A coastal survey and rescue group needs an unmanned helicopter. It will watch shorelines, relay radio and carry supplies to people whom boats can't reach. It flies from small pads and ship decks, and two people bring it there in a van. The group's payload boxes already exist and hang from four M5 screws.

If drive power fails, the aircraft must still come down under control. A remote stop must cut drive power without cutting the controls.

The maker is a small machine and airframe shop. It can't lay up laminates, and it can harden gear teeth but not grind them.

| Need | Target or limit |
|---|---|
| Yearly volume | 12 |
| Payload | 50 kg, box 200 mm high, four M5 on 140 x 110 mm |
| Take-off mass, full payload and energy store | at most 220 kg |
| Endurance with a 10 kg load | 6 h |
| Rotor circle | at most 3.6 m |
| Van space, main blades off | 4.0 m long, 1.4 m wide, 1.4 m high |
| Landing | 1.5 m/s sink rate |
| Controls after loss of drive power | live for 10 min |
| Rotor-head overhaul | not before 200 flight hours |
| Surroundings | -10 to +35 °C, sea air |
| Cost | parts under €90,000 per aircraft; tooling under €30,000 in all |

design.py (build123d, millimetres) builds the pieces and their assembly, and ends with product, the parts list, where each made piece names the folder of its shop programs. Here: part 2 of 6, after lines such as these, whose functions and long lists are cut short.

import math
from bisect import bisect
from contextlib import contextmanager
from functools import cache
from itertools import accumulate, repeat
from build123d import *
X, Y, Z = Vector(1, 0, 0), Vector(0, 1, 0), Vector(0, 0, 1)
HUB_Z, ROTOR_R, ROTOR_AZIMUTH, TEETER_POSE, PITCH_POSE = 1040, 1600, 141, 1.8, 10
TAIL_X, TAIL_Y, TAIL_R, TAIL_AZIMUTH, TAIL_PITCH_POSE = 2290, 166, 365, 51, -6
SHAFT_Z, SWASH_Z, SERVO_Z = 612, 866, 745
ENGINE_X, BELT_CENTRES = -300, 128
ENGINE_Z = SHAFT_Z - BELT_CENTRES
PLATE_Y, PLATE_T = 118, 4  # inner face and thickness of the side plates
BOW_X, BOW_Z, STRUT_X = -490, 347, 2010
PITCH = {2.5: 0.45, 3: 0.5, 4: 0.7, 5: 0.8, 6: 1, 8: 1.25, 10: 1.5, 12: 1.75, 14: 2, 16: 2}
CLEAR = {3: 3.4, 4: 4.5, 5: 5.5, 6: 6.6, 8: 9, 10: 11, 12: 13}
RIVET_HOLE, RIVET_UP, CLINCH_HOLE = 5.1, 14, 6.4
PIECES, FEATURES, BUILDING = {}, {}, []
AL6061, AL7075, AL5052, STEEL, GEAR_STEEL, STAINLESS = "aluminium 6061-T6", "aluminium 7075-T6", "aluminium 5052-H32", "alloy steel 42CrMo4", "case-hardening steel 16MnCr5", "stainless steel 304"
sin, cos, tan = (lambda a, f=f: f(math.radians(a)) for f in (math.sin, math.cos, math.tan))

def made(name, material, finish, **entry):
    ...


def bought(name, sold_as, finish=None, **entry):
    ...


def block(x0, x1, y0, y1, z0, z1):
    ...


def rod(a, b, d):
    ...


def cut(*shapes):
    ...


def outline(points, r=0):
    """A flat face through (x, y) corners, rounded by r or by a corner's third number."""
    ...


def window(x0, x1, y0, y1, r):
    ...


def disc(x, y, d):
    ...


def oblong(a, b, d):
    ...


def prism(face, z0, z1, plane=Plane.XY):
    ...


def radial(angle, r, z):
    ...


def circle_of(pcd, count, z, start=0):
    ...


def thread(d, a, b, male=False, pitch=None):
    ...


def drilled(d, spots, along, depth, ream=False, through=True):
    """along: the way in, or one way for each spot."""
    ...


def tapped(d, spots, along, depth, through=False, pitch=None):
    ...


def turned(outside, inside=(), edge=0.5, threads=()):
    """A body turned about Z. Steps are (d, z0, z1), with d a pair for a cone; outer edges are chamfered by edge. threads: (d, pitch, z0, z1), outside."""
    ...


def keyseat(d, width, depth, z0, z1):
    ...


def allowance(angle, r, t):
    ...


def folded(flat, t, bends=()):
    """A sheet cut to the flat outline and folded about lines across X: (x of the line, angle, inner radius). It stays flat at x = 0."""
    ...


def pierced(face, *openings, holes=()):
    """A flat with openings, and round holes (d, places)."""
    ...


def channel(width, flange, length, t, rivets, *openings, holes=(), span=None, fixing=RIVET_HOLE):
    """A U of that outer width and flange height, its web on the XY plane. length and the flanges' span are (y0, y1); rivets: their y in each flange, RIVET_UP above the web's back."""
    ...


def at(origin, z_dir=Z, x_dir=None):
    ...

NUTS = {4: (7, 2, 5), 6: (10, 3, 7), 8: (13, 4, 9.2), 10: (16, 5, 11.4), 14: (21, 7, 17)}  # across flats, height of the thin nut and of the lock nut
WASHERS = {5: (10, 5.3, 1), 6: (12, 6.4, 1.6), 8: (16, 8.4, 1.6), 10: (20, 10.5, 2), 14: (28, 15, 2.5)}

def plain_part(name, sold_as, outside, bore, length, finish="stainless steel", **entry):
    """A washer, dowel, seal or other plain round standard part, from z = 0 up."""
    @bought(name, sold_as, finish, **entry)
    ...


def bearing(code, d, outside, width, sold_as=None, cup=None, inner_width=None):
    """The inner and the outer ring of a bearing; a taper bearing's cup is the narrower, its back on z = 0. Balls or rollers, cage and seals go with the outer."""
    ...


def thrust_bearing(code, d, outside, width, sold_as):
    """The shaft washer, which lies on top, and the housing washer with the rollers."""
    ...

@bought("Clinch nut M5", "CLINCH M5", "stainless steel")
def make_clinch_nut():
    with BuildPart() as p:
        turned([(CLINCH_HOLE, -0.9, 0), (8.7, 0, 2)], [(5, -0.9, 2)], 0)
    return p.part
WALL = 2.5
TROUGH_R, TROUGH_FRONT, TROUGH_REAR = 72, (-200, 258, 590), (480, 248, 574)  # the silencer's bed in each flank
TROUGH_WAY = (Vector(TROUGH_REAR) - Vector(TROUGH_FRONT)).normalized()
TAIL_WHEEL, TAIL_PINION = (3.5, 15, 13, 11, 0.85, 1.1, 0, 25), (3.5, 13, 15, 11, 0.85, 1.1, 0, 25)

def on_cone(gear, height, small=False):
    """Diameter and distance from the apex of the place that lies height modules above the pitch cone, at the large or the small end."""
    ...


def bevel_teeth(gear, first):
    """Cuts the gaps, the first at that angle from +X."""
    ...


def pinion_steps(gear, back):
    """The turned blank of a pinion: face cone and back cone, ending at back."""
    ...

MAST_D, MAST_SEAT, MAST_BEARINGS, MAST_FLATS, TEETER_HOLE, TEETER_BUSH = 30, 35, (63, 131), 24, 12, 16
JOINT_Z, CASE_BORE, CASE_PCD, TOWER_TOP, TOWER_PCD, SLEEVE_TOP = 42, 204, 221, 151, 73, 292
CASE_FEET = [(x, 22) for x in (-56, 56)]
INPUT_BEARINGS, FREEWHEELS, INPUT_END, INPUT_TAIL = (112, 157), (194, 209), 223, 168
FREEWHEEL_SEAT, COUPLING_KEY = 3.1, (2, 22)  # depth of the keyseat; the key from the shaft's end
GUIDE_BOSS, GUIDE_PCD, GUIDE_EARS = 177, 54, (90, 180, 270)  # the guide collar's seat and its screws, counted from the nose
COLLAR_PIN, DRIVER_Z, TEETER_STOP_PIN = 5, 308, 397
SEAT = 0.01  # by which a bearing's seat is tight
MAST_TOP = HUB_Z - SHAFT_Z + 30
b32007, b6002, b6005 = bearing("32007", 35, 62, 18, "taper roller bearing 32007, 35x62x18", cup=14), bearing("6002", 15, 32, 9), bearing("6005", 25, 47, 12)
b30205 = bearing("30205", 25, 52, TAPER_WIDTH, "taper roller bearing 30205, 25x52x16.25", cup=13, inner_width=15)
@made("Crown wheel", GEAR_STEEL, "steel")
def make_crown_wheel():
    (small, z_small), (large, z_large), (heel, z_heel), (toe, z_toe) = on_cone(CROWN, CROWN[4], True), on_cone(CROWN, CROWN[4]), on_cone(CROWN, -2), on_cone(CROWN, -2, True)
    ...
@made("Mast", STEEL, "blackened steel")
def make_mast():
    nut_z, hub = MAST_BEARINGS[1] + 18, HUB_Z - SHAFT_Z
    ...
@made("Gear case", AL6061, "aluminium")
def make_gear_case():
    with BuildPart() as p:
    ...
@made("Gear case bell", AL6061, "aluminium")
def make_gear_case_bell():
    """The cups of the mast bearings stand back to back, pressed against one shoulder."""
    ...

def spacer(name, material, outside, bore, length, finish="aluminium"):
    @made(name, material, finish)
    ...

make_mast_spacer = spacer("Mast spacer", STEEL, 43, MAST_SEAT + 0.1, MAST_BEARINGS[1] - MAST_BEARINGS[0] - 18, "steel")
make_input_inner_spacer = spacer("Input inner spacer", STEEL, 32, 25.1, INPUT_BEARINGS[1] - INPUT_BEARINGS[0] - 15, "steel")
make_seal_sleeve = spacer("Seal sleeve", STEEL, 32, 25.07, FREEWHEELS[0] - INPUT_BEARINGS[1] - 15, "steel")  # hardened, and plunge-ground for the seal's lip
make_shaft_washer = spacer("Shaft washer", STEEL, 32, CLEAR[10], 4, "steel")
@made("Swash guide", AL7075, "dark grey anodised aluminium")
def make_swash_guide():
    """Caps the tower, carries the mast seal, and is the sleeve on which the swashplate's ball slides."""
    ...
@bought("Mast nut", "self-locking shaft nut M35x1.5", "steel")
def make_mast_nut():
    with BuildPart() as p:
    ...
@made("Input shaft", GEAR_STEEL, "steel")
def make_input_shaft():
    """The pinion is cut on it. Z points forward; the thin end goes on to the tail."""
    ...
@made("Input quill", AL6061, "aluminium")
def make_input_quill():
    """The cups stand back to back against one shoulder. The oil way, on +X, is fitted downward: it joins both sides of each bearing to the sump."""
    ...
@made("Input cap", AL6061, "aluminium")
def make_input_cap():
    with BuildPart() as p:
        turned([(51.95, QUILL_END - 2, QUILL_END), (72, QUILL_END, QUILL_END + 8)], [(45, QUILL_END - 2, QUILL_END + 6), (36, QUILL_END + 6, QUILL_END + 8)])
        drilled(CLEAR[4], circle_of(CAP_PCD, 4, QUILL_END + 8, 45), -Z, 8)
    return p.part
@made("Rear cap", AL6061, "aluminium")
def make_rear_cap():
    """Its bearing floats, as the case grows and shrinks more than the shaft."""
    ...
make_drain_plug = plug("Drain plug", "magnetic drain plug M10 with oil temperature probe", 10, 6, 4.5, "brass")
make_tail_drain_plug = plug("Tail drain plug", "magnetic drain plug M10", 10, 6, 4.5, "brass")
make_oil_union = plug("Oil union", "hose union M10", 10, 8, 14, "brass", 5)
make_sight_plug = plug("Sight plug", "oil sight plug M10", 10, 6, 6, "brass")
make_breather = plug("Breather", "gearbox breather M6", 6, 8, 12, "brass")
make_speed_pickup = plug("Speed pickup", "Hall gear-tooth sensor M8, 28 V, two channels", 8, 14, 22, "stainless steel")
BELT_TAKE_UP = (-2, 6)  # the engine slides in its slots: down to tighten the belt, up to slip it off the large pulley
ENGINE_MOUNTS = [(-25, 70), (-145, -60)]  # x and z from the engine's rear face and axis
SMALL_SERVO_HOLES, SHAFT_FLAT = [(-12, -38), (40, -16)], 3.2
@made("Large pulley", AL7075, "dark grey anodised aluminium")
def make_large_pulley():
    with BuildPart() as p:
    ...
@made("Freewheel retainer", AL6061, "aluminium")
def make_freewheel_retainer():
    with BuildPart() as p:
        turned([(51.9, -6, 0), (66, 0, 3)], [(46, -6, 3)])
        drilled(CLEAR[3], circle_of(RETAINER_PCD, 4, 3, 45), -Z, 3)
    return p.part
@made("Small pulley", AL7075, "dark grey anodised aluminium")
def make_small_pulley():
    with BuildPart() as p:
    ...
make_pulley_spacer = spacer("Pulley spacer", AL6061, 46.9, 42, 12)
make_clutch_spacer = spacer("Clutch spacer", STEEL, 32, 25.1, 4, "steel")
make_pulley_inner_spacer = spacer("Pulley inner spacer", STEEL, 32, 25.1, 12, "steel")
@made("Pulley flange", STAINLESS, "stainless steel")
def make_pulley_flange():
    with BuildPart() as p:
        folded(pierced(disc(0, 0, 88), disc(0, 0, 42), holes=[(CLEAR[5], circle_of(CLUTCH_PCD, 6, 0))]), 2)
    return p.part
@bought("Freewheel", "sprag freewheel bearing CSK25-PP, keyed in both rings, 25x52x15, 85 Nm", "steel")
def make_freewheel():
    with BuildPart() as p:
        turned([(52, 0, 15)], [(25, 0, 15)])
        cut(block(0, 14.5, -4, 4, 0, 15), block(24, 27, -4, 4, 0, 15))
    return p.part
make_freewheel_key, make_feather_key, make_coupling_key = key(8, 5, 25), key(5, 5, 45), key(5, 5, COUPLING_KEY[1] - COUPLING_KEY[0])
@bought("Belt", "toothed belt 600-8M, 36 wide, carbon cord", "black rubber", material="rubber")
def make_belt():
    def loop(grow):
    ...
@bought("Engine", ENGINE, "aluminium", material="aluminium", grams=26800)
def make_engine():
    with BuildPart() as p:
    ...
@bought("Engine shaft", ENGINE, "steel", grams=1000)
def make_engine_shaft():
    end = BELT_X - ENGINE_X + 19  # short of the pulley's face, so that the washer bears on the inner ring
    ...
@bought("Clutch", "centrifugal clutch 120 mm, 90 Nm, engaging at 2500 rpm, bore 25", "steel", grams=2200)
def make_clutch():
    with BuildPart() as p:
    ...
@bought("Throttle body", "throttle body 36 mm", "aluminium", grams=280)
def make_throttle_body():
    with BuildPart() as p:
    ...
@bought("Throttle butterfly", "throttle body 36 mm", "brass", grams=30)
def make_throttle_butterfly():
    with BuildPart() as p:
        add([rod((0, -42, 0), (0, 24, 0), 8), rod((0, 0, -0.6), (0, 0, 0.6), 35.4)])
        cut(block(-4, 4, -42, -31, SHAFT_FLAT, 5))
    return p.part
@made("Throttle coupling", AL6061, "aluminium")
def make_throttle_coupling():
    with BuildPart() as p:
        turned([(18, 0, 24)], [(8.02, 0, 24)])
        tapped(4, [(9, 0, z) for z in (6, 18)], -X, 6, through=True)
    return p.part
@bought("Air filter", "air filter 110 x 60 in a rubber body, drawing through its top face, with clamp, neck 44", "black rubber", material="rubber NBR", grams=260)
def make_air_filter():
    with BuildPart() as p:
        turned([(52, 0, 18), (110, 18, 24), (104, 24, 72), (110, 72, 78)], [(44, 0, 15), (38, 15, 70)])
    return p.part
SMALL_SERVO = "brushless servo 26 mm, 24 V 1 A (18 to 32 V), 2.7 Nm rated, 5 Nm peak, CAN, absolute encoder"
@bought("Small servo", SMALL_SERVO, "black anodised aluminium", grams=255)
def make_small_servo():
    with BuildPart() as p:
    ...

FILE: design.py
@bought("Small servo shaft", SMALL_SERVO, "steel", grams=9)
def make_small_servo_shaft():
    with BuildPart() as p:
        turned([(8, -10, 14)])
        cut(block(SHAFT_FLAT, 5, -4, 4, 2, 14))
    return p.part


# ---------------------------------------------------------------- tail drive
# The tail gears dip in oil, which a lip seal in each quill holds in. With the tail cone off, gearbox and shaft draw out aft from the boom tube, the hangers with them.
COUPLING_PCD, COUPLING_GAP, DISC_T, TUBE_D, TUBE_WALL = 42, 2.8, 0.8, 25, 1.5
TAIL_CASE, TAIL_CASE_BACK, TAIL_BEARINGS, TAIL_QUILL_END, TAIL_COVER_PCD, TAIL_INPUT_END = 33, 40, (32, 63), 72, 39, 112
TAIL_QUILL_BOLTS = [(a * 22, b * 29) for a in (1, -1) for b in (1, -1)]
GUIDE_PIN, FEATHER_KEY, KEYWAY_5 = Vector(28 * cos(30), 28 * sin(30)), (83, 128), (5.06, 9.8)
COLLAR_SCREW, DIMPLE = 6.25, 1.2
HUB_LENGTH, TUBE_END_FLANGE, TUBE_PINS = 28, 14, (24, 38)
BOOM_TUBE, BOOM_WALL, BOOM_FROM, BOOM_TO = 70, 2, 325, TAIL_X - 1  # its end is mitred, to pass the output quill
TAIL_FIT = BOOM_TUBE / 2 - BOOM_WALL - 0.3  # half the height of what slides in it
FRONT_COUPLING = INPUT_TAIL + 4  # x of the hub's face
REAR_COUPLING = TAIL_X - TAIL_INPUT_END - 4
TUBE_FROM, TUBE_TO = FRONT_COUPLING + COUPLING_GAP + TUBE_END_FLANGE, REAR_COUPLING - COUPLING_GAP - TUBE_END_FLANGE
HANGERS = (604, 1130, 1650)
TAIL_CASE_SCREWS = [(x, z) for x in (-15, 22) for z in (-24, 24)]
TAIL_BREATHER_AT, TAIL_DRAIN_AT, TAIL_SIGHT_AT = Vector(18, 16, TAIL_FIT), Vector(12, 16, -TAIL_FIT), Vector(3, -TAIL_CASE, -12)
TAIL_SERVO_AT = Vector(TAIL_CASE_BACK + 13, -14, 28)  # from the tail gears' apex
b6805, b3805 = bearing("6805", 25, 37, 7), bearing("3805", 25, 37, 10, "double-row angular contact bearing 3805, 25x37x10, sealed")


def coupling_flange(start):
    tapped(5, circle_of(COUPLING_PCD, 2, 0, start), Z, 7, through=True)
    drilled(10, circle_of(COUPLING_PCD, 2, 0, start + 90), Z, 7)


@made("Coupling hub", AL7075, "aluminium")
def make_coupling_hub():
    """It slides on its key: the boom may grow, and boom and tail gearbox pull off aft."""
    with BuildPart() as p:
        turned([(56, 0, 7), (26, 7, HUB_LENGTH)], [(15.06, 0, HUB_LENGTH)])
        coupling_flange(0)
        cut(block(0, KEYWAY_5[1], -KEYWAY_5[0] / 2, KEYWAY_5[0] / 2, 0, HUB_LENGTH))
    return p.part


@made("Tube end", AL7075, "aluminium")
def make_tube_end():
    """Pinned, so that it comes off for a change of bearings."""
    with BuildPart() as p:
        turned([(56, 0, 7), (TUBE_D, 7, TUBE_END_FLANGE), (TUBE_D - 2 * TUBE_WALL - 0.1, TUBE_END_FLANGE, 46)], [(12, 0, 46)])
        coupling_flange(90)
        drilled(5, [(TUBE_D / 2 - TUBE_WALL, 0, z) for z in TUBE_PINS], -X, TUBE_D - 2 * TUBE_WALL, ream=True)
    return p.part


@made("Coupling disc", "stainless spring steel 301", "stainless steel")
def make_coupling_disc():
    with BuildPart() as p:
        folded(pierced(disc(0, 0, 55), disc(0, 0, 28), holes=[(5.2, circle_of(COUPLING_PCD, 4, 0))]), DISC_T)
    return p.part


@made("Tail drive tube", AL6061, "aluminium")
def make_tail_drive_tube():
    length, pins = TUBE_TO - TUBE_FROM, [z - TUBE_END_FLANGE for z in TUBE_PINS]
    with BuildPart() as p:
        with BuildSketch():
            Circle(TUBE_D / 2)
            Circle(TUBE_D / 2 - TUBE_WALL, mode=Mode.SUBTRACT)
        extrude(amount=length)
        drilled(5, [(TUBE_D / 2, 0, z) for pin in pins for z in (pin, length - pin)], -X, TUBE_D, ream=True)
    return p.part


@made("Shaft hanger", AL6061, "aluminium")
def make_shaft_hanger():
    with BuildPart() as p:
        turned([(44, -4, 4), (54, 4, 7)], [(33.5, -4, -1), (37 - 2 * SEAT, -1, 7)])
    return p.part


@made("Hanger cushion", "rubber NBR", "black rubber")
def make_hanger_cushion():
    """Wedges a hanger in the boom tube."""
    half = BOOM_TUBE / 2 - BOOM_WALL + 0.2
    with BuildPart() as p:
        folded(pierced(window(-half, half, -half, half, 10), disc(0, 0, 44.2)), 8)
    return p.part


@made("Boom tube", AL6061, "grey anodised aluminium")
def make_boom_tube():
    """The boom's spar: it carries hangers, tail gearbox, fins and strut from the side plates. Its origin is the tail gears' apex."""
    end = BOOM_TO - TAIL_X
    with BuildPart() as p:
        with BuildSketch(Plane.YZ.offset(BOOM_FROM - TAIL_X)):
            Rectangle(BOOM_TUBE, BOOM_TUBE)
            Rectangle(BOOM_TUBE - 2 * BOOM_WALL, BOOM_TUBE - 2 * BOOM_WALL, mode=Mode.SUBTRACT)
        extrude(amount=BOOM_TO - BOOM_FROM + BOOM_TUBE)
        split(bisect_by=Plane((end, 0, 0), z_dir=X + Y), keep=Keep.BOTTOM)
        drilled(CLEAR[5], [(x, -BOOM_TUBE / 2, z) for x, z in TAIL_CASE_SCREWS], Y, BOOM_WALL)
        drilled(20, [TAIL_SIGHT_AT - Y * BOOM_WALL], Y, BOOM_WALL)
    return p.part


@made("Tail gear case", AL6061, "aluminium")
def make_tail_gear_case():
    """Its origin is the gears' apex. The wheel goes in from the front and the pinion from the right."""
    with BuildPart() as p:
        add(block(-TAIL_CASE, TAIL_CASE_BACK, -TAIL_CASE, TAIL_CASE, -TAIL_FIT, TAIL_FIT))
        cut(rod((-TAIL_CASE, 0, 0), (10, 0, 0), 58), rod((0, TAIL_CASE, 0), (0, 4, 0), 58))
        tapped(4, [(-TAIL_CASE, a, b) for a, b in TAIL_QUILL_BOLTS], X, 7.5)
        tapped(4, [(b, TAIL_CASE, a) for a, b in TAIL_QUILL_BOLTS], -Y, 7.5)
        tapped(5, [(x, -TAIL_CASE, z) for x, z in TAIL_CASE_SCREWS], Y, 9)
        tapped(6, [TAIL_BREATHER_AT], -Z, 13, through=True)
        tapped(10, [TAIL_DRAIN_AT], Z, 9.5, through=True)
        tapped(10, [TAIL_SIGHT_AT], Y, 10, through=True)
        tapped(3, [(TAIL_CASE_BACK, TAIL_SERVO_AT.Y + x, TAIL_SERVO_AT.Z + z) for x, z in SMALL_SERVO_HOLES], -X, 10)
    return p.part


@made("Tail quill", AL6061, "aluminium")
def make_tail_quill():
    with BuildPart() as p:
        turned([(57.95, TAIL_CASE - 3, TAIL_CASE), (84, TAIL_CASE, TAIL_CASE + 6), (46, TAIL_CASE + 6, TAIL_QUILL_END)], [(27, TAIL_CASE - 3, TAIL_BEARINGS[0]), (32, TAIL_BEARINGS[0], TAIL_QUILL_END)])
        add(block(-TAIL_FIT, TAIL_FIT, -TAIL_FIT, TAIL_FIT, 0, TAIL_QUILL_END), mode=Mode.INTERSECT)
        drilled(CLEAR[4], [(a, b, TAIL_CASE + 6) for a, b in TAIL_QUILL_BOLTS], -Z, 6)
        tapped(3, circle_of(TAIL_COVER_PCD, 4, TAIL_QUILL_END, 75), -Z, 8)
    return p.part


@made("Tail quill cover", STAINLESS, "stainless steel")
def make_tail_quill_cover():
    """Its ear guides the pitch ring."""
    with BuildPart() as p:
        folded(pierced(disc(0, 0, 48) + oblong(GUIDE_PIN / 2, GUIDE_PIN, 12), disc(0, 0, 28), holes=[(5.25, [GUIDE_PIN]), (CLEAR[3], circle_of(TAIL_COVER_PCD, 4, 0, 75))]), 2)
    return p.part


make_tail_spacer = spacer("Tail bearing spacer", AL6061, 31.9, 28, TAIL_BEARINGS[1] - TAIL_BEARINGS[0] - 9)  # it holds the lip seal


@made("Shaft collar", STAINLESS, "stainless steel")
def make_shaft_collar():
    with BuildPart() as p:
        turned([(20, 0, 2.5), (27, 2.5, 10)], [(15.06, 0, 10)])
        tapped(4, [(13.5, 0, COLLAR_SCREW)], -X, 6.4, through=True)
    return p.part


def tail_gear_shaft(gear, first, end):
    (small, z_small), (toe, z_toe) = on_cone(gear, gear[4], True), on_cone(gear, -1.5, True)
    turned([*pinion_steps(gear, 29.5), (20, 29.5, TAIL_BEARINGS[0]), (15 + SEAT, TAIL_BEARINGS[0], end)], [((small - 1, toe), z_small, z_toe)], 0.4)
    bevel_teeth(gear, first)
    drilled(4.2, [(7.5, 0, TAIL_QUILL_END + COLLAR_SCREW)], -X, DIMPLE, through=False)


@made("Tail wheel shaft", GEAR_STEEL, "steel")
def make_tail_wheel_shaft():
    with BuildPart() as p:
        tail_gear_shaft(TAIL_WHEEL, 90 + 180 / TAIL_WHEEL[1], TAIL_INPUT_END)
        keyseat(15, 5, 3, *(TAIL_INPUT_END - z for z in COUPLING_KEY[::-1]))
    return p.part


@made("Tail rotor shaft", GEAR_STEEL, "steel")
def make_tail_rotor_shaft():
    with BuildPart() as p:
        tail_gear_shaft(TAIL_PINION, TAIL_AZIMUTH - 90, TAIL_Y + 14)
        keyseat(15, 5, 3, *FEATHER_KEY)
        drilled(5, [(0, 7.5, TAIL_Y)], -Y, 15, ream=True)
    return p.part

# ---------------------------------------------------------------- rotor heads; Z runs along the span, X across the blade's thickness
# Across the span: spindle and its end, the grip's bore, collar, barrel, fork diameter, fork height and gap, the bolt's shank and thread, the root bush.
# Along it: the hub's shoulder, the horn's inner face, the two bearings, the spindle's end, the bore's end, the fork's floor, the bolt, the fork's end.
# The flange: turned diameter, across flats, thickness, screw circle, screw.
# At full speed a main blade and its grip pull with 35 kN, a tail blade and its grip with 12 kN.
MAIN = dict(spindle=25, tip=25, bore=42, collar=30, barrel=48, fork=52, height=49, gap=26, bolt=16, thread=14, bush=20,
            shoulder=30, horn=32, bearings=(44, 74), width=17, end=108, room=127.5, floor=132, hole=166, outer=186, thrust=11, washer=7, end_screw=(12, 25), flange=(72, 55, 9, 60, (6, 20)))
TAIL = dict(spindle=12, tip=10, bore=24, collar=15, barrel=30, fork=33, height=31, gap=12, bolt=10, thread=8, bush=13,
            shoulder=14, horn=14.2, bearings=(22, 36), width=6, end=50, room=62, floor=66, hole=82, outer=95, thrust=4, washer=4, end_screw=(6, 16), flange=(46, 35, 5, 38, (4, 12)))
HORN_R, HUB_D, HUB_HEIGHT, GRIP_SEAL, PRECONE = 58, 56, 40, (37, 4), 1.5
TAIL_HORN_R, TAIL_HORN_Z, TAIL_HORN_ANGLE = 27, 18, 90 + TAIL_PITCH_POSE  # the ball, in the grip
DAMPER_SQUEEZE, TEETER_PIN, TEETER_RANGE, BOLT_PLAY, TIP_PLAY = 1, TEETER_HOLE + 0.03, 8, 0.03, 0.04
TITANIUM_GREY = "#9c968c anodised aluminium"
MAIN.update(bearing=bearing("NA4905", 25, 42, 17, "needle roller bearing NA4905, 25x42x17"), thrust_bearing=thrust_bearing("81105", 25, 42, 11, "roller thrust bearing 81105, C 33 kN, C0 76 kN"))
TAIL.update(bearing=bearing("6901", 12, 24, 6, "sealed full-complement ball bearing 6901, 12x24x6, C0 2.3 kN"), thrust_bearing=thrust_bearing("AXK 1024", 10, 24, 4, "needle thrust bearing AXK 1024 with two AS washers, C 9 kN, C0 25 kN"))


def spindle(head):
    """Its turned steps, from the hub's shoulder outward."""
    seats = head["bearings"][1] + head["width"] if head["tip"] < head["spindle"] else head["end"]
    tip = [(head["tip"] - TIP_PLAY, seats, head["end"])] if seats < head["end"] else []
    return [(head["collar"], head["shoulder"], head["bearings"][0]), (head["spindle"] + SEAT, head["bearings"][0], seats), *tip]


def tap_spindles(head, precone=0):
    d, length = head["end_screw"]
    for way in (1, -1):
        out = Vector(sin(precone), 0, way * cos(precone))
        tapped(d, [out * head["end"]], -out, length - 1)


@made("Teeter hub", STEEL, "#9c968c steel")
def make_teeter_hub():
    """Each half is turned about its own spindle, which rises by the precone."""
    with BuildPart() as half:
        turned([(HUB_D, -2, 21), ((HUB_D, 40), 21, MAIN["shoulder"]), *spindle(MAIN)])
    with BuildPart() as p:
        add(half.part, rotation=(0, PRECONE, 0))
        split(bisect_by=Plane.XY)
        mirror(about=Plane.XY)
        tap_spindles(MAIN, PRECONE)
        add(block(-HUB_HEIGHT / 2, HUB_HEIGHT / 2, -HUB_D, HUB_D, -200, 200), mode=Mode.INTERSECT)
        cut(prism(window(-13, 13, -18.5, 18.5, 5.5), -HUB_HEIGHT, HUB_HEIGHT, Plane.YZ))  # the mast's way
        drilled(TEETER_BUSH, [(0, HUB_D / 2, 0)], -Y, HUB_D, ream=True)
    return p.part


make_teeter_bush = plain_part("Teeter bush", "dry bush 12x16x15, steel lined with PTFE fabric, 140 MPa", TEETER_BUSH, TEETER_HOLE + 0.08, 15, "steel")
make_stop_washer = plain_part("Grip stop washer", "shim ring 30x42x1.8 to DIN 988", 42, MAIN["collar"] + 0.1, 1.8, "steel")  # a grip at rest leans on it
make_grip_inner_sleeve = spacer("Grip inner sleeve", STEEL, 29, MAIN["spindle"] + 0.1, MAIN["bearings"][1] - MAIN["bearings"][0] - MAIN["width"], "steel")  # between the needle bearings' inner rings
make_grip_seal = plain_part("Grip seal", "sealing ring G 30x37x4 NBR", GRIP_SEAL[0], MAIN["collar"], GRIP_SEAL[1], "black rubber", material="rubber NBR")


@made("Teeter stop", STEEL, "blackened steel")
def make_teeter_stop():
    """The hub's underside lands on its rim, before the hub's window can touch the mast."""
    top = HUB_Z - SHAFT_Z - TEETER_STOP_PIN - round(HUB_HEIGHT / 2 / cos(TEETER_RANGE) + 22.5 * tan(TEETER_RANGE), 2)
    with BuildPart() as p:
        turned([(46, -7, top)], [(MAST_D + 0.06, -7, top)])
        drilled(COLLAR_PIN, [(0, 23, 0)], -Y, 46, ream=True)
    return p.part


@made("Teeter pin", STEEL, "steel")
def make_teeter_pin():
    with BuildPart() as p:
        turned([(10, -43, -28.3), (TEETER_PIN, -28.3, 28.1), (19, 28.1, 33)], threads=[(10, 1.5, -43, -30.3)])
    return p.part


def blade_bolt(name, head):
    """Its ground shank fills both cheeks and the blade's bush; the thread starts beyond them, and two washers keep the nut off its run-out."""
    @made(name, STEEL, "steel")
    def make():
        d, shank = head["thread"], head["height"] - 0.6
        washer_face, flats = head["height"] + WASHERS[d][2], NUTS[d][0]
        length = math.ceil(washer_face + WASHERS[d][2] + NUTS[d][2] + PITCH[d])
        with BuildPart() as p:
            turned([(d, -length, -shank), (head["bolt"] - BOLT_PLAY, -shank, 0), (flats + 5, 0, 5)], edge=0.3, threads=[(d, PITCH[d], -length, -washer_face)])
            cut(*(block(way * flats / 2, way * flats, -flats, flats, 0, 5) for way in (1, -1)))
        return p.part
    return make


make_blade_bolt, make_tail_blade_bolt = blade_bolt("Blade bolt", MAIN), blade_bolt("Tail blade bolt", TAIL)


@made("Teeter damper", "rubber", "black rubber")
def make_teeter_damper():
    with BuildPart() as p:
        folded((disc(0, 0, 42) - disc(0, 0, MAST_D + 0.2)).face(), MAST_TOP + SHAFT_Z - HUB_Z - HUB_HEIGHT / 2 + DAMPER_SQUEEZE)
    return p.part


@made("Mast cap", AL6061, "black anodised aluminium")
def make_mast_cap():
    with BuildPart() as p:
        turned([(42, 0, 5), ((42, 32), 5, 9)], [(CLEAR[6], 0, 3), (11, 3, 9)])
    return p.part


def flange_face(head):
    d, flats = head["flange"][:2]
    return disc(0, 0, d) & window(-flats / 2, flats / 2, -flats / 2, flats / 2, 0)


def flange_screws(head, z):
    return circle_of(head["flange"][3], 4, z, 45)


def grip(head):
    """Its bore is blind, so the grease stays in and the cheeks are solid. The blade's pull goes through the flange's screws into the horn,
    and from there through the bearings' outer rings into the thrust bearing."""
    inner, neck, (flange, flats, t, _, (d, _)) = head["bearings"][0], head["floor"] - 0.5 * head["fork"], head["flange"]
    turned([(flange, inner, inner + t), (head["barrel"], inner + t, neck), ((head["barrel"], head["fork"]), neck, head["floor"] - 8), (head["fork"], head["floor"] - 8, head["outer"] - 5),
            ((head["fork"], head["fork"] - 5), head["outer"] - 5, head["outer"])], [(head["bore"] + 2 * SEAT, inner, head["room"])], 0.3)
    cut(prism(window(-flange, flange, -flange, flange, 0) - window(-flats / 2, flats / 2, -flats / 2, flats / 2, 0), inner, inner + t))
    cut(*(block(way * head["height"] / 2, way * head["fork"], -40, 40, neck, head["outer"]) for way in (1, -1)))
    cut(prism(fork_slot(head), -40, 40, Plane.XZ))
    drilled(CLEAR[d], flange_screws(head, inner), Z, t)
    drilled(head["bolt"], [(head["height"] / 2, 0, head["hole"])], -X, head["height"], ream=True)


def fork_slot(head):
    return window(-head["gap"] / 2 - 0.02, head["gap"] / 2 + 0.02, head["floor"], head["outer"] + 20, 0.22 * head["gap"] + 1)


@made("Blade grip", AL7075, TITANIUM_GREY)
def make_blade_grip():
    with BuildPart() as p:
        grip(MAIN)
    return p.part


@made("Tail grip", AL7075, TITANIUM_GREY)
def make_tail_grip():
    with BuildPart() as p:
        grip(TAIL)
    return p.part


def lugged(d, lugs, r):
    """A disc with square lugs (angle, reach, width), blended into it by r."""
    face = (disc(0, 0, d) + [Rot(0, 0, angle) * window(0, reach, -width / 2, width / 2, 0) for angle, reach, width in lugs]).face()
    corners = [v for v in face.vertices() if abs(math.hypot(v.X, v.Y) - d / 2) < 1e-4 and any(abs(abs(v.Y * cos(angle) - v.X * sin(angle)) - width / 2) < 1e-4 for angle, _, width in lugs)]
    return face.fillet_2d(r, corners)


def bearing_stack(title, head):
    """Sleeve between the bearings, thrust ring, and the washer on the spindle's end."""
    first, second = head["bearings"]

    @made(f"{title} thrust ring", STEEL, "steel")
    def make_ring():
        height = head["end"] - head["thrust"] - second - head["width"]
        with BuildPart() as p:
            turned([(head["bore"] - 0.1, 0, height)], [(head["bore"] - 3.6, 0, 1), (head["tip"] + 0.6, 1, height)], 0.2)
        return p.part
    return (spacer(f"{title} sleeve", STEEL, head["bore"] - 0.1, head["bore"] - 3.6, second - first - head["width"], "steel"), make_ring,
            spacer(f"{title} end washer", STEEL, head["bore"] - 1.5, CLEAR[head["end_screw"][0]], head["washer"], "steel"))


make_grip_sleeve, make_grip_thrust_ring, make_grip_end_washer = MAIN["stack"] = bearing_stack("Grip", MAIN)
make_tail_grip_sleeve, make_tail_grip_thrust_ring, make_tail_grip_end_washer = TAIL["stack"] = bearing_stack("Tail grip", TAIL)
HORN_BALL = Vector(-HORN_R * sin(PITCH_POSE), HORN_R * cos(PITCH_POSE), 0)  # on the teeter axis, so that flapping leaves the pitch alone


@made("Pitch horn", AL7075, TITANIUM_GREY)
def make_pitch_horn():
    """It shuts the grip, and holds its seal."""
    low, top = MAIN["horn"], MAIN["bearings"][0]
    with BuildPart() as p:
        add(prism((flange_face(MAIN) + oblong((0, 0), HORN_BALL, 18)).face(), low, top))
        fillet([e for e in p.edges().filter_by(Axis.Z) if e.is_interior], 6.5)
        add(rod(HORN_BALL + Z * 6, HORN_BALL + Z * top, 15))
        cut(rod((0, 0, low), (0, 0, top), MAIN["collar"] + 0.6), rod((0, 0, top - GRIP_SEAL[1] - 0.5), (0, 0, top), GRIP_SEAL[0]))
        tapped(MAIN["flange"][4][0], flange_screws(MAIN, top), -Z, top - low, through=True)
        tapped(6, [HORN_BALL + Z * 6], Z, 15)
    return p.part


@made("Tail horn", AL7075, TITANIUM_GREY)
def make_tail_horn():
    """It shuts the tail grip, and at rest leans on the hub's shoulder."""
    low, top = TAIL["horn"], TAIL["bearings"][0]
    with BuildPart() as p:
        add(prism((flange_face(TAIL) + Rot(0, 0, TAIL_HORN_ANGLE) * window(0, TAIL_HORN_R - 4, -4.5, 4.5, 0)).face(), low, top))
        fillet([e for e in p.edges().filter_by(Axis.Z) if e.is_interior], 3.2)
        drilled(19, [(0, 0, top)], -Z, top - low)
        tapped(TAIL["flange"][4][0], flange_screws(TAIL, top), -Z, top - low, through=True)
        tapped(4, [radial(TAIL_HORN_ANGLE, TAIL_HORN_R - 4, TAIL_HORN_Z)], radial(TAIL_HORN_ANGLE, -1, 0), 9.2)
    return p.part


def lever(hub, tip, eye):
    """The outline round a hub on the origin and an eye at tip."""
    length, turn = math.hypot(tip.X, tip.Y), Rot(0, 0, math.degrees(math.atan2(tip.Y, tip.X)))
    s = (hub - eye) / 2 / length
    a, b = ([Vector(x + d / 2 * s, way * d / 2 * math.sqrt(1 - s * s)) for way in (1, -1)] for x, d in ((0, hub), (length, eye)))
    return turn * Face(Wire([Edge.make_three_point_arc(a[0], (-hub / 2, 0), a[1]), Edge.make_line(a[1], b[1]), Edge.make_three_point_arc(b[1], (length + eye / 2, 0), b[0]), Edge.make_line(b[0], a[0])]))


@made("Tail hub", STEEL, "#9c968c steel")
def make_tail_hub():
    half = [(28, 0, TAIL["shoulder"]), *spindle(TAIL)]
    with BuildPart() as p:
        turned([*((d, -z1, -z0) for d, z0, z1 in half[::-1]), *half])
        tap_spindles(TAIL)
        drilled(15.05, [(14, 0, 0)], -X, 28, ream=True)
        drilled(5, [(0, 14, 0)], -Y, 28, ream=True)
    return p.part


# ---------------------------------------------------------------- blades; X runs along the span, the leading edge lies toward -Y
# A solid metal spar is the nose and the root; the light spruce afterbody is bonded to it in a half lap.
# Against flutter, a nose weight brings the aerofoil's centre of mass ahead of the pitch axis, to between 23 and 24% of the chord; each blade's balance is checked.
# lap: half its width, about the pitch axis. scarf: two points of the line along which it runs out aft at the root
MAIN_BLADE = dict(head=MAIN, chord=130, radius=ROTOR_R, root=56, neck=200, full=290, twist=(4, -2), lap=6, scarf=((400, 0), (220, 42)))
TAIL_BLADE = dict(head=TAIL, chord=70, radius=TAIL_R, root=28, neck=100, full=134, twist=(0, 0), lap=3.5, scarf=((160, 0), (108, 24)))
# The nose weight: its ends along the span, how far its middle lies ahead of the pitch axis, its width, and the height of its back over that axis
MAIN_BLADE.update(weight_span=(300, 1580), weight_ahead=22.5, weight_width=9, weight_back=1.5)
TAIL_BLADE.update(weight_span=(138, 355), weight_ahead=10.5, weight_width=7, weight_back=1)
GLUE_LINE, WEIGHT_LEAD_IN = 0.1, 0.4
FOIL_STEPS = [k / 8 for k in range(-8, 9)]


def foil_point(chord, thick, s, edge=1):
    """On a NACA four-digit section: s runs from -1 at the trailing edge below, round the nose, to 1 above."""
    x = s * s
    return Vector(chord * x, math.copysign(5 * thick * (0.2969 * abs(s) - 0.126 * x - 0.3516 * x ** 2 + 0.2843 * x ** 3 - 0.1036 * x ** 4) + edge / 2 * x, s))


def foil(plane, chord, thick, edge=1):
    """That section with its nose on the plane's origin and its chord along the plane's x."""
    points = [plane.from_local_coords(foil_point(chord, thick, s, edge)) for s in FOIL_STEPS]
    return Wire([Edge.make_spline(points, parameters=FOIL_STEPS), Edge.make_line(points[-1], points[0])])


def blade_sections(blade):
    """Plane and thickness of each section, from root to tip."""
    head, chord = blade["head"], blade["chord"]
    rows = [(head["floor"], 1.35 * head["gap"], 0), (blade["neck"], 1.35 * head["gap"], 0), (blade["full"], 0.12 * chord, blade["twist"][0]), (blade["radius"], 0.12 * chord, blade["twist"][1])]
    return [(Plane(Pos(r, 0, 0) * Rot(-twist, 0, 0) * at((0, -chord / 4, 0), X, Y)), thick) for r, thick, twist in rows]


def blade_plan(blade):
    head, chord, root = blade["head"], blade["chord"], blade["root"] / 2
    start, tip = head["floor"] + 0.22 * head["gap"], blade["radius"] + 1
    return outline([(start, -root, root / 2), (blade["neck"], -root, 20), (blade["full"], -chord / 4 - 3), (tip, -chord / 4 - 3), (tip, chord), (blade["full"] + 5, chord), (blade["neck"], root, 12), (start, root, root / 2)])


def ahead_of_lap(blade, aft):
    """The plan of all that lies ahead of a line, so far aft of the lap's middle."""
    knee, toward = (Vector(x, y + aft) for x, y in blade["scarf"])
    start, end = knee + (toward - knee) * (knee.X / (knee.X - toward.X)), blade["radius"] + 50
    return outline([(0, -blade["chord"]), (end, -blade["chord"]), (end, aft), (knee.X, knee.Y, 100), (start.X, start.Y)])


def spar_room(blade, grow=0):
    gap = blade["head"]["gap"]
    return prism(ahead_of_lap(blade, grow - blade["lap"]), -gap, gap) + prism(ahead_of_lap(blade, grow + blade["lap"]), -gap, grow)


def weight_plan(blade, grow=0):
    (start, end), y, width = blade["weight_span"], -blade["weight_ahead"], blade["weight_width"]
    return oblong((start + width / 2, y), (end - width / 2, y), width + 2 * grow)


def weight_room(blade, grow=0):
    return prism(weight_plan(blade, grow), -blade["head"]["gap"], blade["weight_back"] + grow)


def rotor_blade(blade):
    gap = blade["head"]["gap"]
    add(Solid.make_loft([foil(plane, blade["chord"], thick) for plane, thick in blade_sections(blade)], ruled=True))
    add(prism(blade_plan(blade), -gap / 2, gap / 2), mode=Mode.INTERSECT)


def blade_pieces(title, blade):
    head = blade["head"]

    @made(f"{title} blade", AL7075, "white paint")
    def make_spar():
        with BuildPart() as p:
            rotor_blade(blade)
            add(spar_room(blade), mode=Mode.INTERSECT)
            cut(weight_room(blade, GLUE_LINE))  # closed toward the tip, where its end wall takes the weight's pull
            drilled(head["bush"], [(head["hole"], 0, head["gap"] / 2)], -Z, head["gap"], ream=True)
        return p.part

    @made(f"{title} blade afterbody", "spruce", "white paint")
    def make_afterbody():
        with BuildPart() as p:
            rotor_blade(blade)
            cut(spar_room(blade, GLUE_LINE))
        return p.part

    @made(f"{title} blade nose weight", "brass C360", "white paint")
    def make_weight():
        """Tinned, and bedded in flexible epoxy in the spar's pocket, flush with the underside and painted with it"""
        with BuildPart() as p:
            rotor_blade(blade)
            add(weight_room(blade), mode=Mode.INTERSECT)
            chamfer(p.faces().sort_by(Axis.Z)[-1].edges(), WEIGHT_LEAD_IN)
        return p.part
    return make_spar, make_afterbody, make_weight, spacer(f"{title} blade bush", STEEL, head["bush"] + 0.04, head["bolt"] + 0.02, head["gap"], "steel")


make_main_blade, make_main_afterbody, make_main_nose_weight, make_main_blade_bush = MAIN["blade"] = blade_pieces("Main", MAIN_BLADE)

make_tail_blade, make_tail_afterbody, make_tail_nose_weight, make_tail_blade_bush = TAIL["blade"] = blade_pieces("Tail", TAIL_BLADE)


# ---------------------------------------------------------------- swashplate and its servos; z runs from the ball's centre
STAR_R, STAR_Z, RING_R, RING_Z, INNER_PCD, OUTER_PCD, SWASH_TOP = 85, -20, 68, 4, 68.5, 102.5, 11
STAR_BALLS = [(0, STAR_R), (90, STAR_R), (270, STAR_R), (180, RING_R)]  # three servos, and the guide
RING_BALLS = (270, 90, 0)  # two pitch links, and the driver
SCISSOR_R, SCISSOR_ARM, SCISSOR_LINK, SCISSOR_RISE, SCISSOR_GAP = 32, 42, 46, 50, 7
SERVO_ARM, SERVO_PCD, SERVO_EARS, SERVO_BODY = 35, 16, [(x, y) for x in (20, 120) for y in (-46, 46)], (-28, 142, -38, 38)
b6815 = bearing("6815", 75, 95, 10, "four-point contact bearing 6815, 75x95x10, sealed")
SWASH_BEARING = "spherical plain bearing GEH 35, 35x62x35, PTFE lined"


@bought("Swash ball", SWASH_BEARING, "steel")
def make_swash_ball():
    with BuildPart() as p:
        Sphere(26.5)
        add(block(-30, 30, -30, 30, -17.5, 17.5), mode=Mode.INTERSECT)
        cut(rod((0, 0, -20), (0, 0, 20), 35))
    return p.part


@bought("Swash ball race", SWASH_BEARING, "steel")
def make_swash_ball_race():
    with BuildPart() as p:
        turned([(62, -SWASH_TOP, SWASH_TOP)])
        Sphere(26.53, mode=Mode.SUBTRACT)
    return p.part


@made("Swash star", AL7075, "black anodised aluminium")
def make_swash_star():
    with BuildPart() as p:
        turned([(164, STAR_Z - 6, STAR_Z + 6), (80, STAR_Z + 6, 1), (75, 1, SWASH_TOP)], [(57, STAR_Z - 6, -SWASH_TOP), (62, -SWASH_TOP, SWASH_TOP)])
        cut(prism((disc(0, 0, 170) - lugged(88, [(angle, r - 6, 14) for angle, r in STAR_BALLS], 10)).face(), STAR_Z - 6, STAR_Z + 6))
        tapped(3, circle_of(INNER_PCD, 6, SWASH_TOP), -Z, 8)
        for angle, r in STAR_BALLS:
            tapped(6, [radial(angle, r - 6, STAR_Z)], radial(angle, -1, 0), 15)
    return p.part


@made("Swash ring", AL7075, "black anodised aluminium")
def make_swash_ring():
    with BuildPart() as p:
        turned([(128, -3, SWASH_TOP)], [(90, -3, 1), (95, 1, SWASH_TOP)])
        cut(prism((disc(0, 0, 140) - lugged(110, [(angle, RING_R - 6, 14) for angle in RING_BALLS], 5.5)).face(), -3, SWASH_TOP))
        tapped(3, circle_of(OUTER_PCD, 6, SWASH_TOP, 15), -Z, 8)
        for angle in RING_BALLS:
            tapped(6, [radial(angle, RING_R - 6, RING_Z)], radial(angle, -1, 0), 9.5)
    return p.part


def retainer(name, outside, bore, pcd, start, count=6):
    @made(name, STAINLESS, "stainless steel")
    def make():
        with BuildPart() as p:
            folded(pierced(disc(0, 0, outside), disc(0, 0, bore), holes=[(CLEAR[3], circle_of(pcd, count, 0, start))]), 2)
        return p.part
    return make


make_inner_retainer, make_outer_retainer = retainer("Inner retainer", 80, 57, INNER_PCD, 0), retainer("Outer retainer", 110, 90, OUTER_PCD, 15)


def scissor_collar(bore, *ears):
    add(prism(lugged(46, [(0, SCISSOR_R + 6, SCISSOR_GAP), *((angle, GUIDE_PCD / 2 + 5, 10) for angle in ears)], 3.5), -7, 7))
    cut(rod((0, 0, -7), (0, 0, 7), bore))
    BUILDING[-1].update(bore=bore)
    drilled(6.04, [(SCISSOR_R, SCISSOR_GAP / 2, 0)], -Y, SCISSOR_GAP, ream=True)


@made("Driver collar", AL7075, "black anodised aluminium")
def make_driver_collar():
    """A pin through the mast sets its height, and its phase to the hub."""
    with BuildPart() as p:
        scissor_collar(MAST_D + 0.05)
        drilled(COLLAR_PIN, [(0, 23, 0)], -Y, 46, ream=True)
    return p.part


@made("Guide collar", AL7075, "black anodised aluminium")
def make_guide_collar():
    """Screwed down on the swash guide's boss; its three ears fit one way only."""
    with BuildPart() as p:
        scissor_collar(35, *GUIDE_EARS)
        drilled(CLEAR[4], [radial(angle, GUIDE_PCD / 2, 7) for angle in GUIDE_EARS], -Z, 14)
    return p.part


@made("Scissor arm", AL7075, "black anodised aluminium")
def make_scissor_arm():
    with BuildPart() as p:
        add(prism(oblong((0, 0), (SCISSOR_ARM, 0), 12), -9, 9))
        cut(*(prism(window(x - 14, x + 14, -SCISSOR_GAP / 2 - 0.05, SCISSOR_GAP / 2 + 0.05, 3.2), -7, 7, Plane.XZ) for x in (0, SCISSOR_ARM)))
        drilled(6, [(x, 0, 9) for x in (0, SCISSOR_ARM)], -Z, 18, ream=True)
    return p.part


@bought("Eye bolt", "eye bolt DIN 444 B M6x25", "stainless steel")
def make_eye_bolt():
    with BuildPart() as p:
        add([rod((0, 0, -SCISSOR_GAP / 2), (0, 0, SCISSOR_GAP / 2), 14), rod((0, 0, 0), (25, 0, 0), 6)])
        cut(rod((0, 0, -4), (0, 0, 4), 6.04))
        thread(6, (9, 0, 0), (25, 0, 0), True)
    return p.part


def link_rod(name, d, length):
    @made(name, STAINLESS, "stainless steel")
    def make():
        with BuildPart() as p:
            turned([(d, -length, 0)], edge=0.4)
            for a, b in ((0, -2.5 * d), (2.5 * d - length, -length)):
                thread(d, (0, 0, a), (0, 0, b), True)
        return p.part
    make.length = length
    return make


make_pitch_link_rod, make_servo_rod, make_tail_servo_rod = link_rod("Pitch link rod", 6, 130), link_rod("Servo rod", 6, 60), link_rod("Tail servo rod", 4, 80)


@bought("Tail link stud", "ROD M4x20", "stainless steel")
def make_tail_link_stud():
    with BuildPart() as p:
        turned([(4, -20, 0)], edge=0.4)
    return p.part


make_tail_link_stud.length = 20
SERVO = "brushless servo 200x108x50, planetary gears, 24 V 6.5 A (18 to 32 V), 12.7 A peak, 14 Nm rated, 28 Nm peak, CAN, two absolute encoders, IP66"


@bought("Servo", SERVO, "black anodised aluminium", grams=1220)
def make_servo():
    with BuildPart() as p:
        add([prism(window(*SERVO_BODY, 12), -50, 0), prism(window(8, 132, -54, 54, 8), -26, -20), rod((SERVO_BODY[1], 0, -34), (172, 0, -34), 22)])
        cut(rod((0, 0, 0), (0, 0, -16), 24.06))
        drilled(CLEAR[5], [(x, y, -20) for x, y in SERVO_EARS], -Z, 6)
    return p.part


@bought("Servo output", SERVO, "steel", grams=80)
def make_servo_output():
    with BuildPart() as p:
        turned([(24, -16, 3)])
        tapped(4, circle_of(SERVO_PCD, 4, 3, 45), -Z, 10)
    return p.part


@made("Servo arm", AL7075, "aluminium")
def make_servo_arm():
    with BuildPart() as p:
        folded(lever(28, X * -SERVO_ARM, 14), 8)
        drilled(CLEAR[4], circle_of(SERVO_PCD, 4, 8, 45), -Z, 8)
        tapped(6, [(-SERVO_ARM, 0, 8)], -Z, 8, through=True)
    return p.part


# ---------------------------------------------------------------- tail pitch control; Z runs along the shaft from the gears' apex
SLIDER_Z, SLIDER_BEARING, SLIDER_SHOULDER, CROSSHEAD_Z = (90.5, 137), 94, 104, 113
PITCH_RING_D, PITCH_RING_T, PITCH_RING_PCD, CIRCLIP = 50, 11, 43.5, (23.9, 1.3)  # the groove for DIN 471, 25 x 1.2
CROSSHEAD_R, CROSSHEAD_ANGLE = math.hypot(TAIL_HORN_R, TAIL_HORN_Z), math.degrees(math.atan2(-TAIL_HORN_R, TAIL_HORN_Z))
PITCH_LUG, TAIL_ARM = Vector(46, 27, 100.5), 10  # the servo rod's ball; the servo's arm, short for the 210 N with which the blades seek flat pitch


@made("Pitch slider", "phosphor bronze", "bronze")
def make_pitch_slider():
    with BuildPart() as p:
        groove = SLIDER_BEARING - CIRCLIP[1]
        turned([(25, SLIDER_Z[0], groove), (CIRCLIP[0], groove, SLIDER_BEARING), (25, SLIDER_BEARING, SLIDER_SHOULDER), (28.5, SLIDER_SHOULDER, CROSSHEAD_Z - 5),
                (65, CROSSHEAD_Z - 5, CROSSHEAD_Z + 5), (25, CROSSHEAD_Z + 5, SLIDER_Z[1])], [(15.1, *SLIDER_Z)], 0.1)
        cut(prism((disc(0, 0, 70) - lugged(30, [(CROSSHEAD_ANGLE + turn, CROSSHEAD_R - 4, 10) for turn in (0, 180)], 5.5)).face(), CROSSHEAD_Z - 5, CROSSHEAD_Z + 5))
        cut(block(0, KEYWAY_5[1], -KEYWAY_5[0] / 2, KEYWAY_5[0] / 2, *SLIDER_Z))
        for turn in (0, 180):
            tapped(4, [radial(CROSSHEAD_ANGLE + turn, CROSSHEAD_R - 4, CROSSHEAD_Z)], radial(CROSSHEAD_ANGLE + turn, -1, 0), 10)
    return p.part


@bought("Circlip 25", "circlip DIN 471 25x1.2", "blackened steel", material="spring steel", flexible=True)
def make_circlip():
    with BuildPart() as p:
        turned([(29, 0, 1.2)], [(CIRCLIP[0], 0, 1.2)], 0)
        cut(block(-16, 0, -1, 1, 0, 1.2))  # its lugs are left off
    return p.part


make_pitch_ring_retainer = retainer("Pitch ring retainer", PITCH_RING_D, 33.5, PITCH_RING_PCD, 90, 3)


@made("Pitch ring", AL7075, "black anodised aluminium")
def make_pitch_ring():
    lug = PITCH_LUG - X * 4
    with BuildPart() as p:
        arm = outline([(0, -16), (lug.X, lug.Y - 5), (lug.X, lug.Y + 5), (lug.X - 16, lug.Y + 5), (0, 20)])
        add(prism((disc(0, 0, PITCH_RING_D) + arm).face(), SLIDER_BEARING, SLIDER_BEARING + PITCH_RING_T))
        fillet([e for e in p.edges().filter_by(Axis.Z) if e.is_interior], 6)
        cut(rod((0, 0, 0), (0, 0, 200), 33.5), rod((0, 0, 0), (0, 0, SLIDER_SHOULDER), 37 - 2 * SEAT))
        drilled(5, [GUIDE_PIN + Z * SLIDER_BEARING], Z, PITCH_RING_T, ream=True)
        tapped(3, circle_of(PITCH_RING_PCD, 3, SLIDER_BEARING, 90), Z, PITCH_RING_T, through=True)
        tapped(4, [lug], -X, 10)
    return p.part


@made("Tail servo arm", AL7075, "aluminium")
def make_tail_servo_arm():
    with BuildPart() as p:
        folded(lever(20, X * -TAIL_ARM, 10), 8)
        drilled(8.02, [(0, 0, 8)], -Z, 8, ream=True)
        tapped(4, [(-TAIL_ARM, 0, 8)], -Z, 8, through=True)
        tapped(4, [(10, 0, 4)], -X, 6.6, through=True)
    return p.part

# ---------------------------------------------------------------- inner frame; flats of the side plates lie in x and z
PLATE_OUT = PLATE_Y + PLATE_T
FIREWALL_X, TANK_FRAME_X, KEEL_Z, TRAY_Z, BATTERY_Z = -165, 250, 347, 668, 428
FIREWALL_RIVETS, TANK_FRAME_RIVETS, TRAY_SCREWS, BATTERY_SCREWS, KEEL_RIVETS = (385, 480, 575, 670, 770), (582, 626), (145, 320, 495), (-722, -597), (-65, 0, 65)
PLATE_EDGE = [(-805, 480), (-805, 632), (-770, 668), (-700, 712), (-600, 750), (-500, 778), (-300, 812), (230, 812), (450, 775), (570, 752), (570, 566), (58, 566), (52, 608), (-18, 608), (-24, 566), (-162, 566), (-162, 340), (-395, 342), (-435, 350), (-540, 358), (-700, 402), (-780, 440)]
# The notch under the gearbox opens the way to its plugs; the window by the engine clears its spark plugs; the battery drops out with its tray.
PLATE_WINDOWS = [(-490, -403, 565, 660), (-745, -520, 478, 578), (-420, -215, 410, 530), (-383, -210, 590, 715), (-135, -20, 668, 735), (225, 505, 690, 745), (375, 515, 586, 632)]
SIDE_SERVO_X, AFT_SERVO = SERVO_ARM, Vector(STAR_R + SERVO_ARM, 17, SERVO_Z)
SLOPE, RADIATOR_AT, RADIATOR_SIZE, RADIATOR_BOLTS, SHROUD_BOLTS = 29, Vector(-677, 0, 688), (320, 208, 56), 105, (110, -40)
UPHILL = Vector(cos(SLOPE), 0, sin(SLOPE))
GRILLE_PLANE = Plane(RADIATOR_AT, x_dir=UPHILL, z_dir=UPHILL.cross(Y))
COOLER_BOLTS, SHROUD_SCREWS = ([(s.X, s.Z) for s in (GRILLE_PLANE.from_local_coords((way * reach, 0, depth)) for way in (1, -1))] for reach, depth in ((RADIATOR_BOLTS, 0), SHROUD_BOLTS))
YOKES, YOKE_T, YOKE_BOLTS = (345, 545), 16, (-26, 14)  # the bolts' heights from the tail shaft
BOTTLE_BOLTS, CHIN_BOLTS, BOOM_BOLTS = [(-490, 735), (-440, 735)], [(-790, 500), (-790, 548)], [(x, SHAFT_Z + z) for x in YOKES for z in YOKE_BOLTS]
SADDLE_BOLTS, BOW_BOLTS, BOW_BOLT_Y = [(BOW_X + x, 376) for x in (-30, 30)], (-32, 32), 25
EAR_POSTS, RAIL_POSTS = [(-277, 396), (-205, 462)], [(-228, 744), (-60, 762)]
LOOM_HOLE, TRAY_HOLE = 36, (283, 8)
# The firewall and its two wings fill the hull's section, and a bead of fire sealant shuts the gap of 3 to the skin. Tank, filler, fuel pumps and filter all lie behind it.
# y and z: the holes for looms and hoses, the firewall's top, and a wing's edge
LOOM_HOLES, FUEL_HOLE, OIL_HOLES, TANK_FRAME_HOLES, STRAP_BOLTS = [(way * 88, 694) for way in (1, -1)], (-91, 604), [(91, 604), (91, 640)], [(-60, 622), (-91, 604)], [(way * 18, 922) for way in (1, -1)]
FIREWALL_Z, FIREWALL_TOP = (315, 954), [(118, 860), (104, 897), (88, 922), (58, 946), (20, 953)]
WING_EDGE = [(125, 317), (160, 320), (188, 352), (206, 400), (220, 450), (228, 500), (228, 610), (223, 664), (211, 712), (203, 720), (181, 780), (178, 800), (166, 819), (149, 839), (125, 852)]
WING_ROOT = 170
ECU_AT, OIL_COOLER_AT, PUMPS, REGULATOR_AT = (0, 742), (93, 520), [(-52, 513), (-93, 513)], (50, 500)  # y and z
FILLER_AT, FILLER_OPENING, CANISTER_AT = (-132, 600), 50, (145, 604)  # x and z, and the hole in the shell over the filler; the fuel filter hangs on the left plate, the oil pump on the right
PAYLOAD_POSTS, POST_LENGTH, SPACER_LENGTH, DOUBLER_T, TANK_PADS, PAD_T = [(x, y) for x in (-90, 50) for y in (-55, 55)], 22, 25, 5, (-20, 150), 6
DOUBLER_RIVETS = [(x, y) for x in (-149, 232) for y in (-60, 0, 60)]
KEEL_EAR, KEEL_FRONT_RIVETS = (22, PLATE_Y - 1), (-109, *KEEL_RIVETS, 109)  # an ear's width and reach
BOARD_AT, BOARD_SIZE, BOARD_HOLES = (215, -58), (160, 90), [(x, y) for x in (-75, 75) for y in (-40, 40)]
COMPUTERS, RADIOS, IMU_AT, BATTERY_X = [(355, way * 68) for way in (1, -1)], [(468, way * 68) for way in (1, -1)], (335, 0), -662
UNIT_HOLES = {"computer": [(-45, -30), (45, 30)], "radio": [(-32, -25), (32, 25)], "imu": [(-22, -12), (22, 12)], "ecu": [(-55, -32), (55, 32)], "regulator": [(-50, -28), (50, 28)],
              "pump": [(0, -40), (0, 40)], "filter": [(0, -20), (0, 20)], "filler": [(-12, 0), (12, 0)], "cooler": [(0, -40), (0, 40)], "fan": [(x, y) for x in (-88, 88) for y in (-88, 88)], "battery": [(x, y) for x in (-70, 70) for y in (-65, 65)]}
BELLY_RIB_BOLTS = [(way * 80, 415) for way in (1, -1)]
BRACKET_FACE, BRACKET_T, BRACKET_R = AFT_SERVO.Y + 20, 10, 10.5
BRACKET_SOLE, BRACKET_FOOT, BRACKET_BORE = SHAFT_Z + JOINT_Z + 8, 18, 210  # the foot's underside and height, and its arc round the bell
BRACKET_SCREWS = [radial(way * 22.5, CASE_PCD / 2, BRACKET_SOLE) for way in (1, -1)]


def holes_of(kind, *places):
    return [(x + u, y + v) for x, y in places for u, v in UNIT_HOLES[kind]]


@made("Side plate", AL6061, "black anodised aluminium")
def make_side_plate():
    servo = [(SIDE_SERVO_X + x, SERVO_Z + z) for x, z in SERVO_EARS]
    rivets = [(FIREWALL_X - RIVET_UP, z) for z in FIREWALL_RIVETS] + [(TANK_FRAME_X + RIVET_UP, z) for z in TANK_FRAME_RIVETS]
    trays = [(x, TRAY_Z - RIVET_UP) for x in TRAY_SCREWS] + [(x, BATTERY_Z + RIVET_UP) for x in BATTERY_SCREWS]
    canisters = [(CANISTER_AT[0] + along, CANISTER_AT[1]) for _, along in UNIT_HOLES["pump"] + UNIT_HOLES["filter"]]
    slots = [oblong(*((ENGINE_X + x, ENGINE_Z + z + way) for way in BELT_TAKE_UP), CLEAR[10]) for x, z in ENGINE_MOUNTS]
    with BuildPart() as p:
        folded(pierced(outline(PLATE_EDGE, 8), *(window(*w, 18) for w in PLATE_WINDOWS), window(SIDE_SERVO_X + SERVO_BODY[0] - 1, SIDE_SERVO_X + 158, SERVO_Z - 39, SERVO_Z + 39, 10), *slots,
                       holes=[(CLEAR[10], [(x, SHAFT_Z + z) for x, z in CASE_FEET]), (CLEAR[8], SADDLE_BOLTS + BOOM_BOLTS), (CLEAR[6], COOLER_BOLTS + BOTTLE_BOLTS + [hanger_post()]),
                              (CLEAR[5], trays), (CLEAR[4], CHIN_BOLTS + SHROUD_SCREWS + canisters + holes_of("filler", FILLER_AT)), (RIVET_HOLE, rivets), (CLINCH_HOLE, servo + EAR_POSTS + RAIL_POSTS)]), PLATE_T)
    return p.part


@made("Firewall", STAINLESS, "stainless steel")
def make_firewall():
    """Seen from the front: its X is the airframe's -y. The input quill fills its middle hole."""
    across = lambda spots: [(-y, z) for y, z in spots]
    above = outline([(130, 1000), (-130, 1000), *across(FIREWALL_TOP), *FIREWALL_TOP[::-1]])
    with BuildPart() as p:
        channel(2 * PLATE_Y, 24, FIREWALL_Z, 1, FIREWALL_RIVETS, disc(0, SHAFT_Z, 76), above, span=(KEEL_Z, 796),
                holes=[(LOOM_HOLE, LOOM_HOLES), (14, across([FUEL_HOLE, *OIL_HOLES])), (RIVET_HOLE, [(y, KEEL_Z + RIVET_UP) for y in KEEL_FRONT_RIVETS]), (CLINCH_HOLE, STRAP_BOLTS),
                       (CLEAR[4], holes_of("ecu", ECU_AT) + holes_of("cooler", *across([OIL_COOLER_AT])))])
    return p.part


def firewall_wing(title, side):
    @made(f"{title} firewall wing", STAINLESS, "stainless steel")
    def make():
        """Its X runs outward from WING_ROOT; its flange lies on the side plate, under the firewall's rivets."""
        start, turn = PLATE_OUT + 2, allowance(90, 1, 1)
        out = lambda height: start - turn - height + 2
        bed = Vector(TROUGH_FRONT) + TROUGH_WAY * (FIREWALL_X - TROUGH_FRONT[0])
        flat = (outline(WING_EDGE) + window(out(24), start + 3, KEEL_Z, 796, 3)).face()
        flat = pierced(flat, disc(bed.Y, bed.Z, 2 * (TROUGH_R + WALL + 3)), holes=[(RIVET_HOLE, [(out(RIVET_UP), z) for z in FIREWALL_RIVETS])])
        with BuildPart() as p:
            folded(Pos(-WING_ROOT, 0) * flat, 1, [(start - turn / 2 - WING_ROOT, -90 * side, 1)])
        return p.part
    return make


make_right_firewall_wing, make_left_firewall_wing = firewall_wing("Right", 1), firewall_wing("Left", -1)


@made("Tank frame", AL5052, "grey anodised aluminium")
def make_tank_frame():
    with BuildPart() as p:
        channel(2 * PLATE_Y, 24, (KEEL_Z + 3, 640), 2, TANK_FRAME_RIVETS, oblong((0, SHAFT_Z), (0, 700), 70), span=(568, 640),
                holes=[(RIVET_HOLE, [(y, KEEL_Z + RIVET_UP) for y in KEEL_RIVETS]), (CLINCH_HOLE, BELLY_RIB_BOLTS), (14, TANK_FRAME_HOLES), (CLEAR[4], holes_of("regulator", REGULATOR_AT) + holes_of("pump", *PUMPS))])
    return p.part


KEEL_X = (FIREWALL_X + TANK_FRAME_X) / 2


@made("Keel plate", AL5052, "grey anodised aluminium")
def make_keel_plate():
    """Two ears at the front lead the fore-and-aft pull of tank and payload into the firewall's folded edges."""
    width, reach = KEEL_EAR
    flanks = [window(FIREWALL_X + width - KEEL_X, 300, way * 85, way * 150, 6) for way in (1, -1)]
    with BuildPart() as p:
        channel(TANK_FRAME_X - FIREWALL_X, 24, (-reach, reach), 3, KEEL_FRONT_RIVETS, *flanks, holes=[(d, [(x - KEEL_X, y) for x, y in spots]) for d, spots in ((CLEAR[5], PAYLOAD_POSTS), (RIVET_HOLE, DOUBLER_RIVETS))])
    return p.part


@made("Keel doubler", AL6061, "grey anodised aluminium")
def make_keel_doubler():
    """Bonded and riveted under the whole keel, so that the two bend as one under tank and payload."""
    with BuildPart() as p:
        folded(pierced(window(FIREWALL_X + 6, TANK_FRAME_X - 6, -85, 85, 6), holes=[(CLEAR[5], PAYLOAD_POSTS), (RIVET_HOLE, DOUBLER_RIVETS)]), DOUBLER_T)
    return p.part


@made("Payload post", AL7075, "grey anodised aluminium")
def make_payload_post():
    with BuildPart() as p:
        turned([(20, 0, POST_LENGTH)])
        tapped(5, [(0, 0, POST_LENGTH)], -Z, POST_LENGTH, through=True)
    return p.part


@made("Payload spacer", STAINLESS, "stainless steel")
def make_payload_spacer():
    """Screwed into a post through the belly's hole, once the shells are on. The box's own screw goes into its lower end."""
    with BuildPart() as p:
        turned([(10, 0, SPACER_LENGTH), (5, SPACER_LENGTH, SPACER_LENGTH + 12)], threads=[(5, PITCH[5], SPACER_LENGTH + 2, SPACER_LENGTH + 12)])
        cut(*(block(way * 4, way * 6, -6, 6, -1, 7) for way in (1, -1)))
        tapped(5, [(0, 0, 0)], Z, 14)
    return p.part


@made("Tank pad", "rubber", "black rubber")
def make_tank_pad():
    with BuildPart() as p:
        folded(window(-30, 30, -85, 85, 6), PAD_T)
    return p.part


@made("Avionics tray", AL5052, "grey anodised aluminium")
def make_avionics_tray():
    """Drawn upside down: its X is the airframe's y, its Y the airframe's x."""
    across = lambda spots: [(y, x) for x, y in spots]
    with BuildPart() as p:
        channel(2 * PLATE_Y, 24, (125, 515), 2, TRAY_SCREWS, fixing=CLINCH_HOLE,
                holes=[(CLEAR[4], across(holes_of("computer", *COMPUTERS) + holes_of("radio", *RADIOS) + holes_of("imu", IMU_AT))),
                       (4.2, across((BOARD_AT[0] + x, BOARD_AT[1] + y) for x, y in BOARD_HOLES)), (LOOM_HOLE, across([TRAY_HOLE]))])
    return p.part


@made("Battery tray", AL5052, "grey anodised aluminium")
def make_battery_tray():
    with BuildPart() as p:
        channel(2 * PLATE_Y, 24, (BATTERY_X - 90, BATTERY_X + 90), 2, BATTERY_SCREWS, disc(0, BATTERY_X, 110), fixing=CLINCH_HOLE, holes=[(CLEAR[4], [(y, x) for x, y in holes_of("battery", (BATTERY_X, 0))])])
    return p.part


@made("Boom yoke", AL6061, "grey anodised aluminium")
def make_boom_yoke():
    """Two of them, bonded round the boom tube, hold it between the side plates. Its X is the airframe's y, its Y the airframe's z."""
    hole, (low, high) = BOOM_TUBE / 2 + 0.2, YOKE_BOLTS
    half = [(hole + 12, -hole - 14, 10), (PLATE_Y, low - 12), (PLATE_Y, high + 12), (PLATE_Y - 25, high + 12, 10), (hole + 12, hole + 14, 10)]
    with BuildPart() as p:
        folded(pierced(outline([*half, *((-x, y, *r) for x, y, *r in half[::-1])]), window(-hole, hole, -hole, hole, 0.5), *(window(*sorted((way * 50, way * 90)), low, high + 2, 10) for way in (1, -1))), YOKE_T)
        for way in (1, -1):
            tapped(8, [(way * PLATE_Y, z, YOKE_T / 2) for z in YOKE_BOLTS], X * -way, 19)
    return p.part
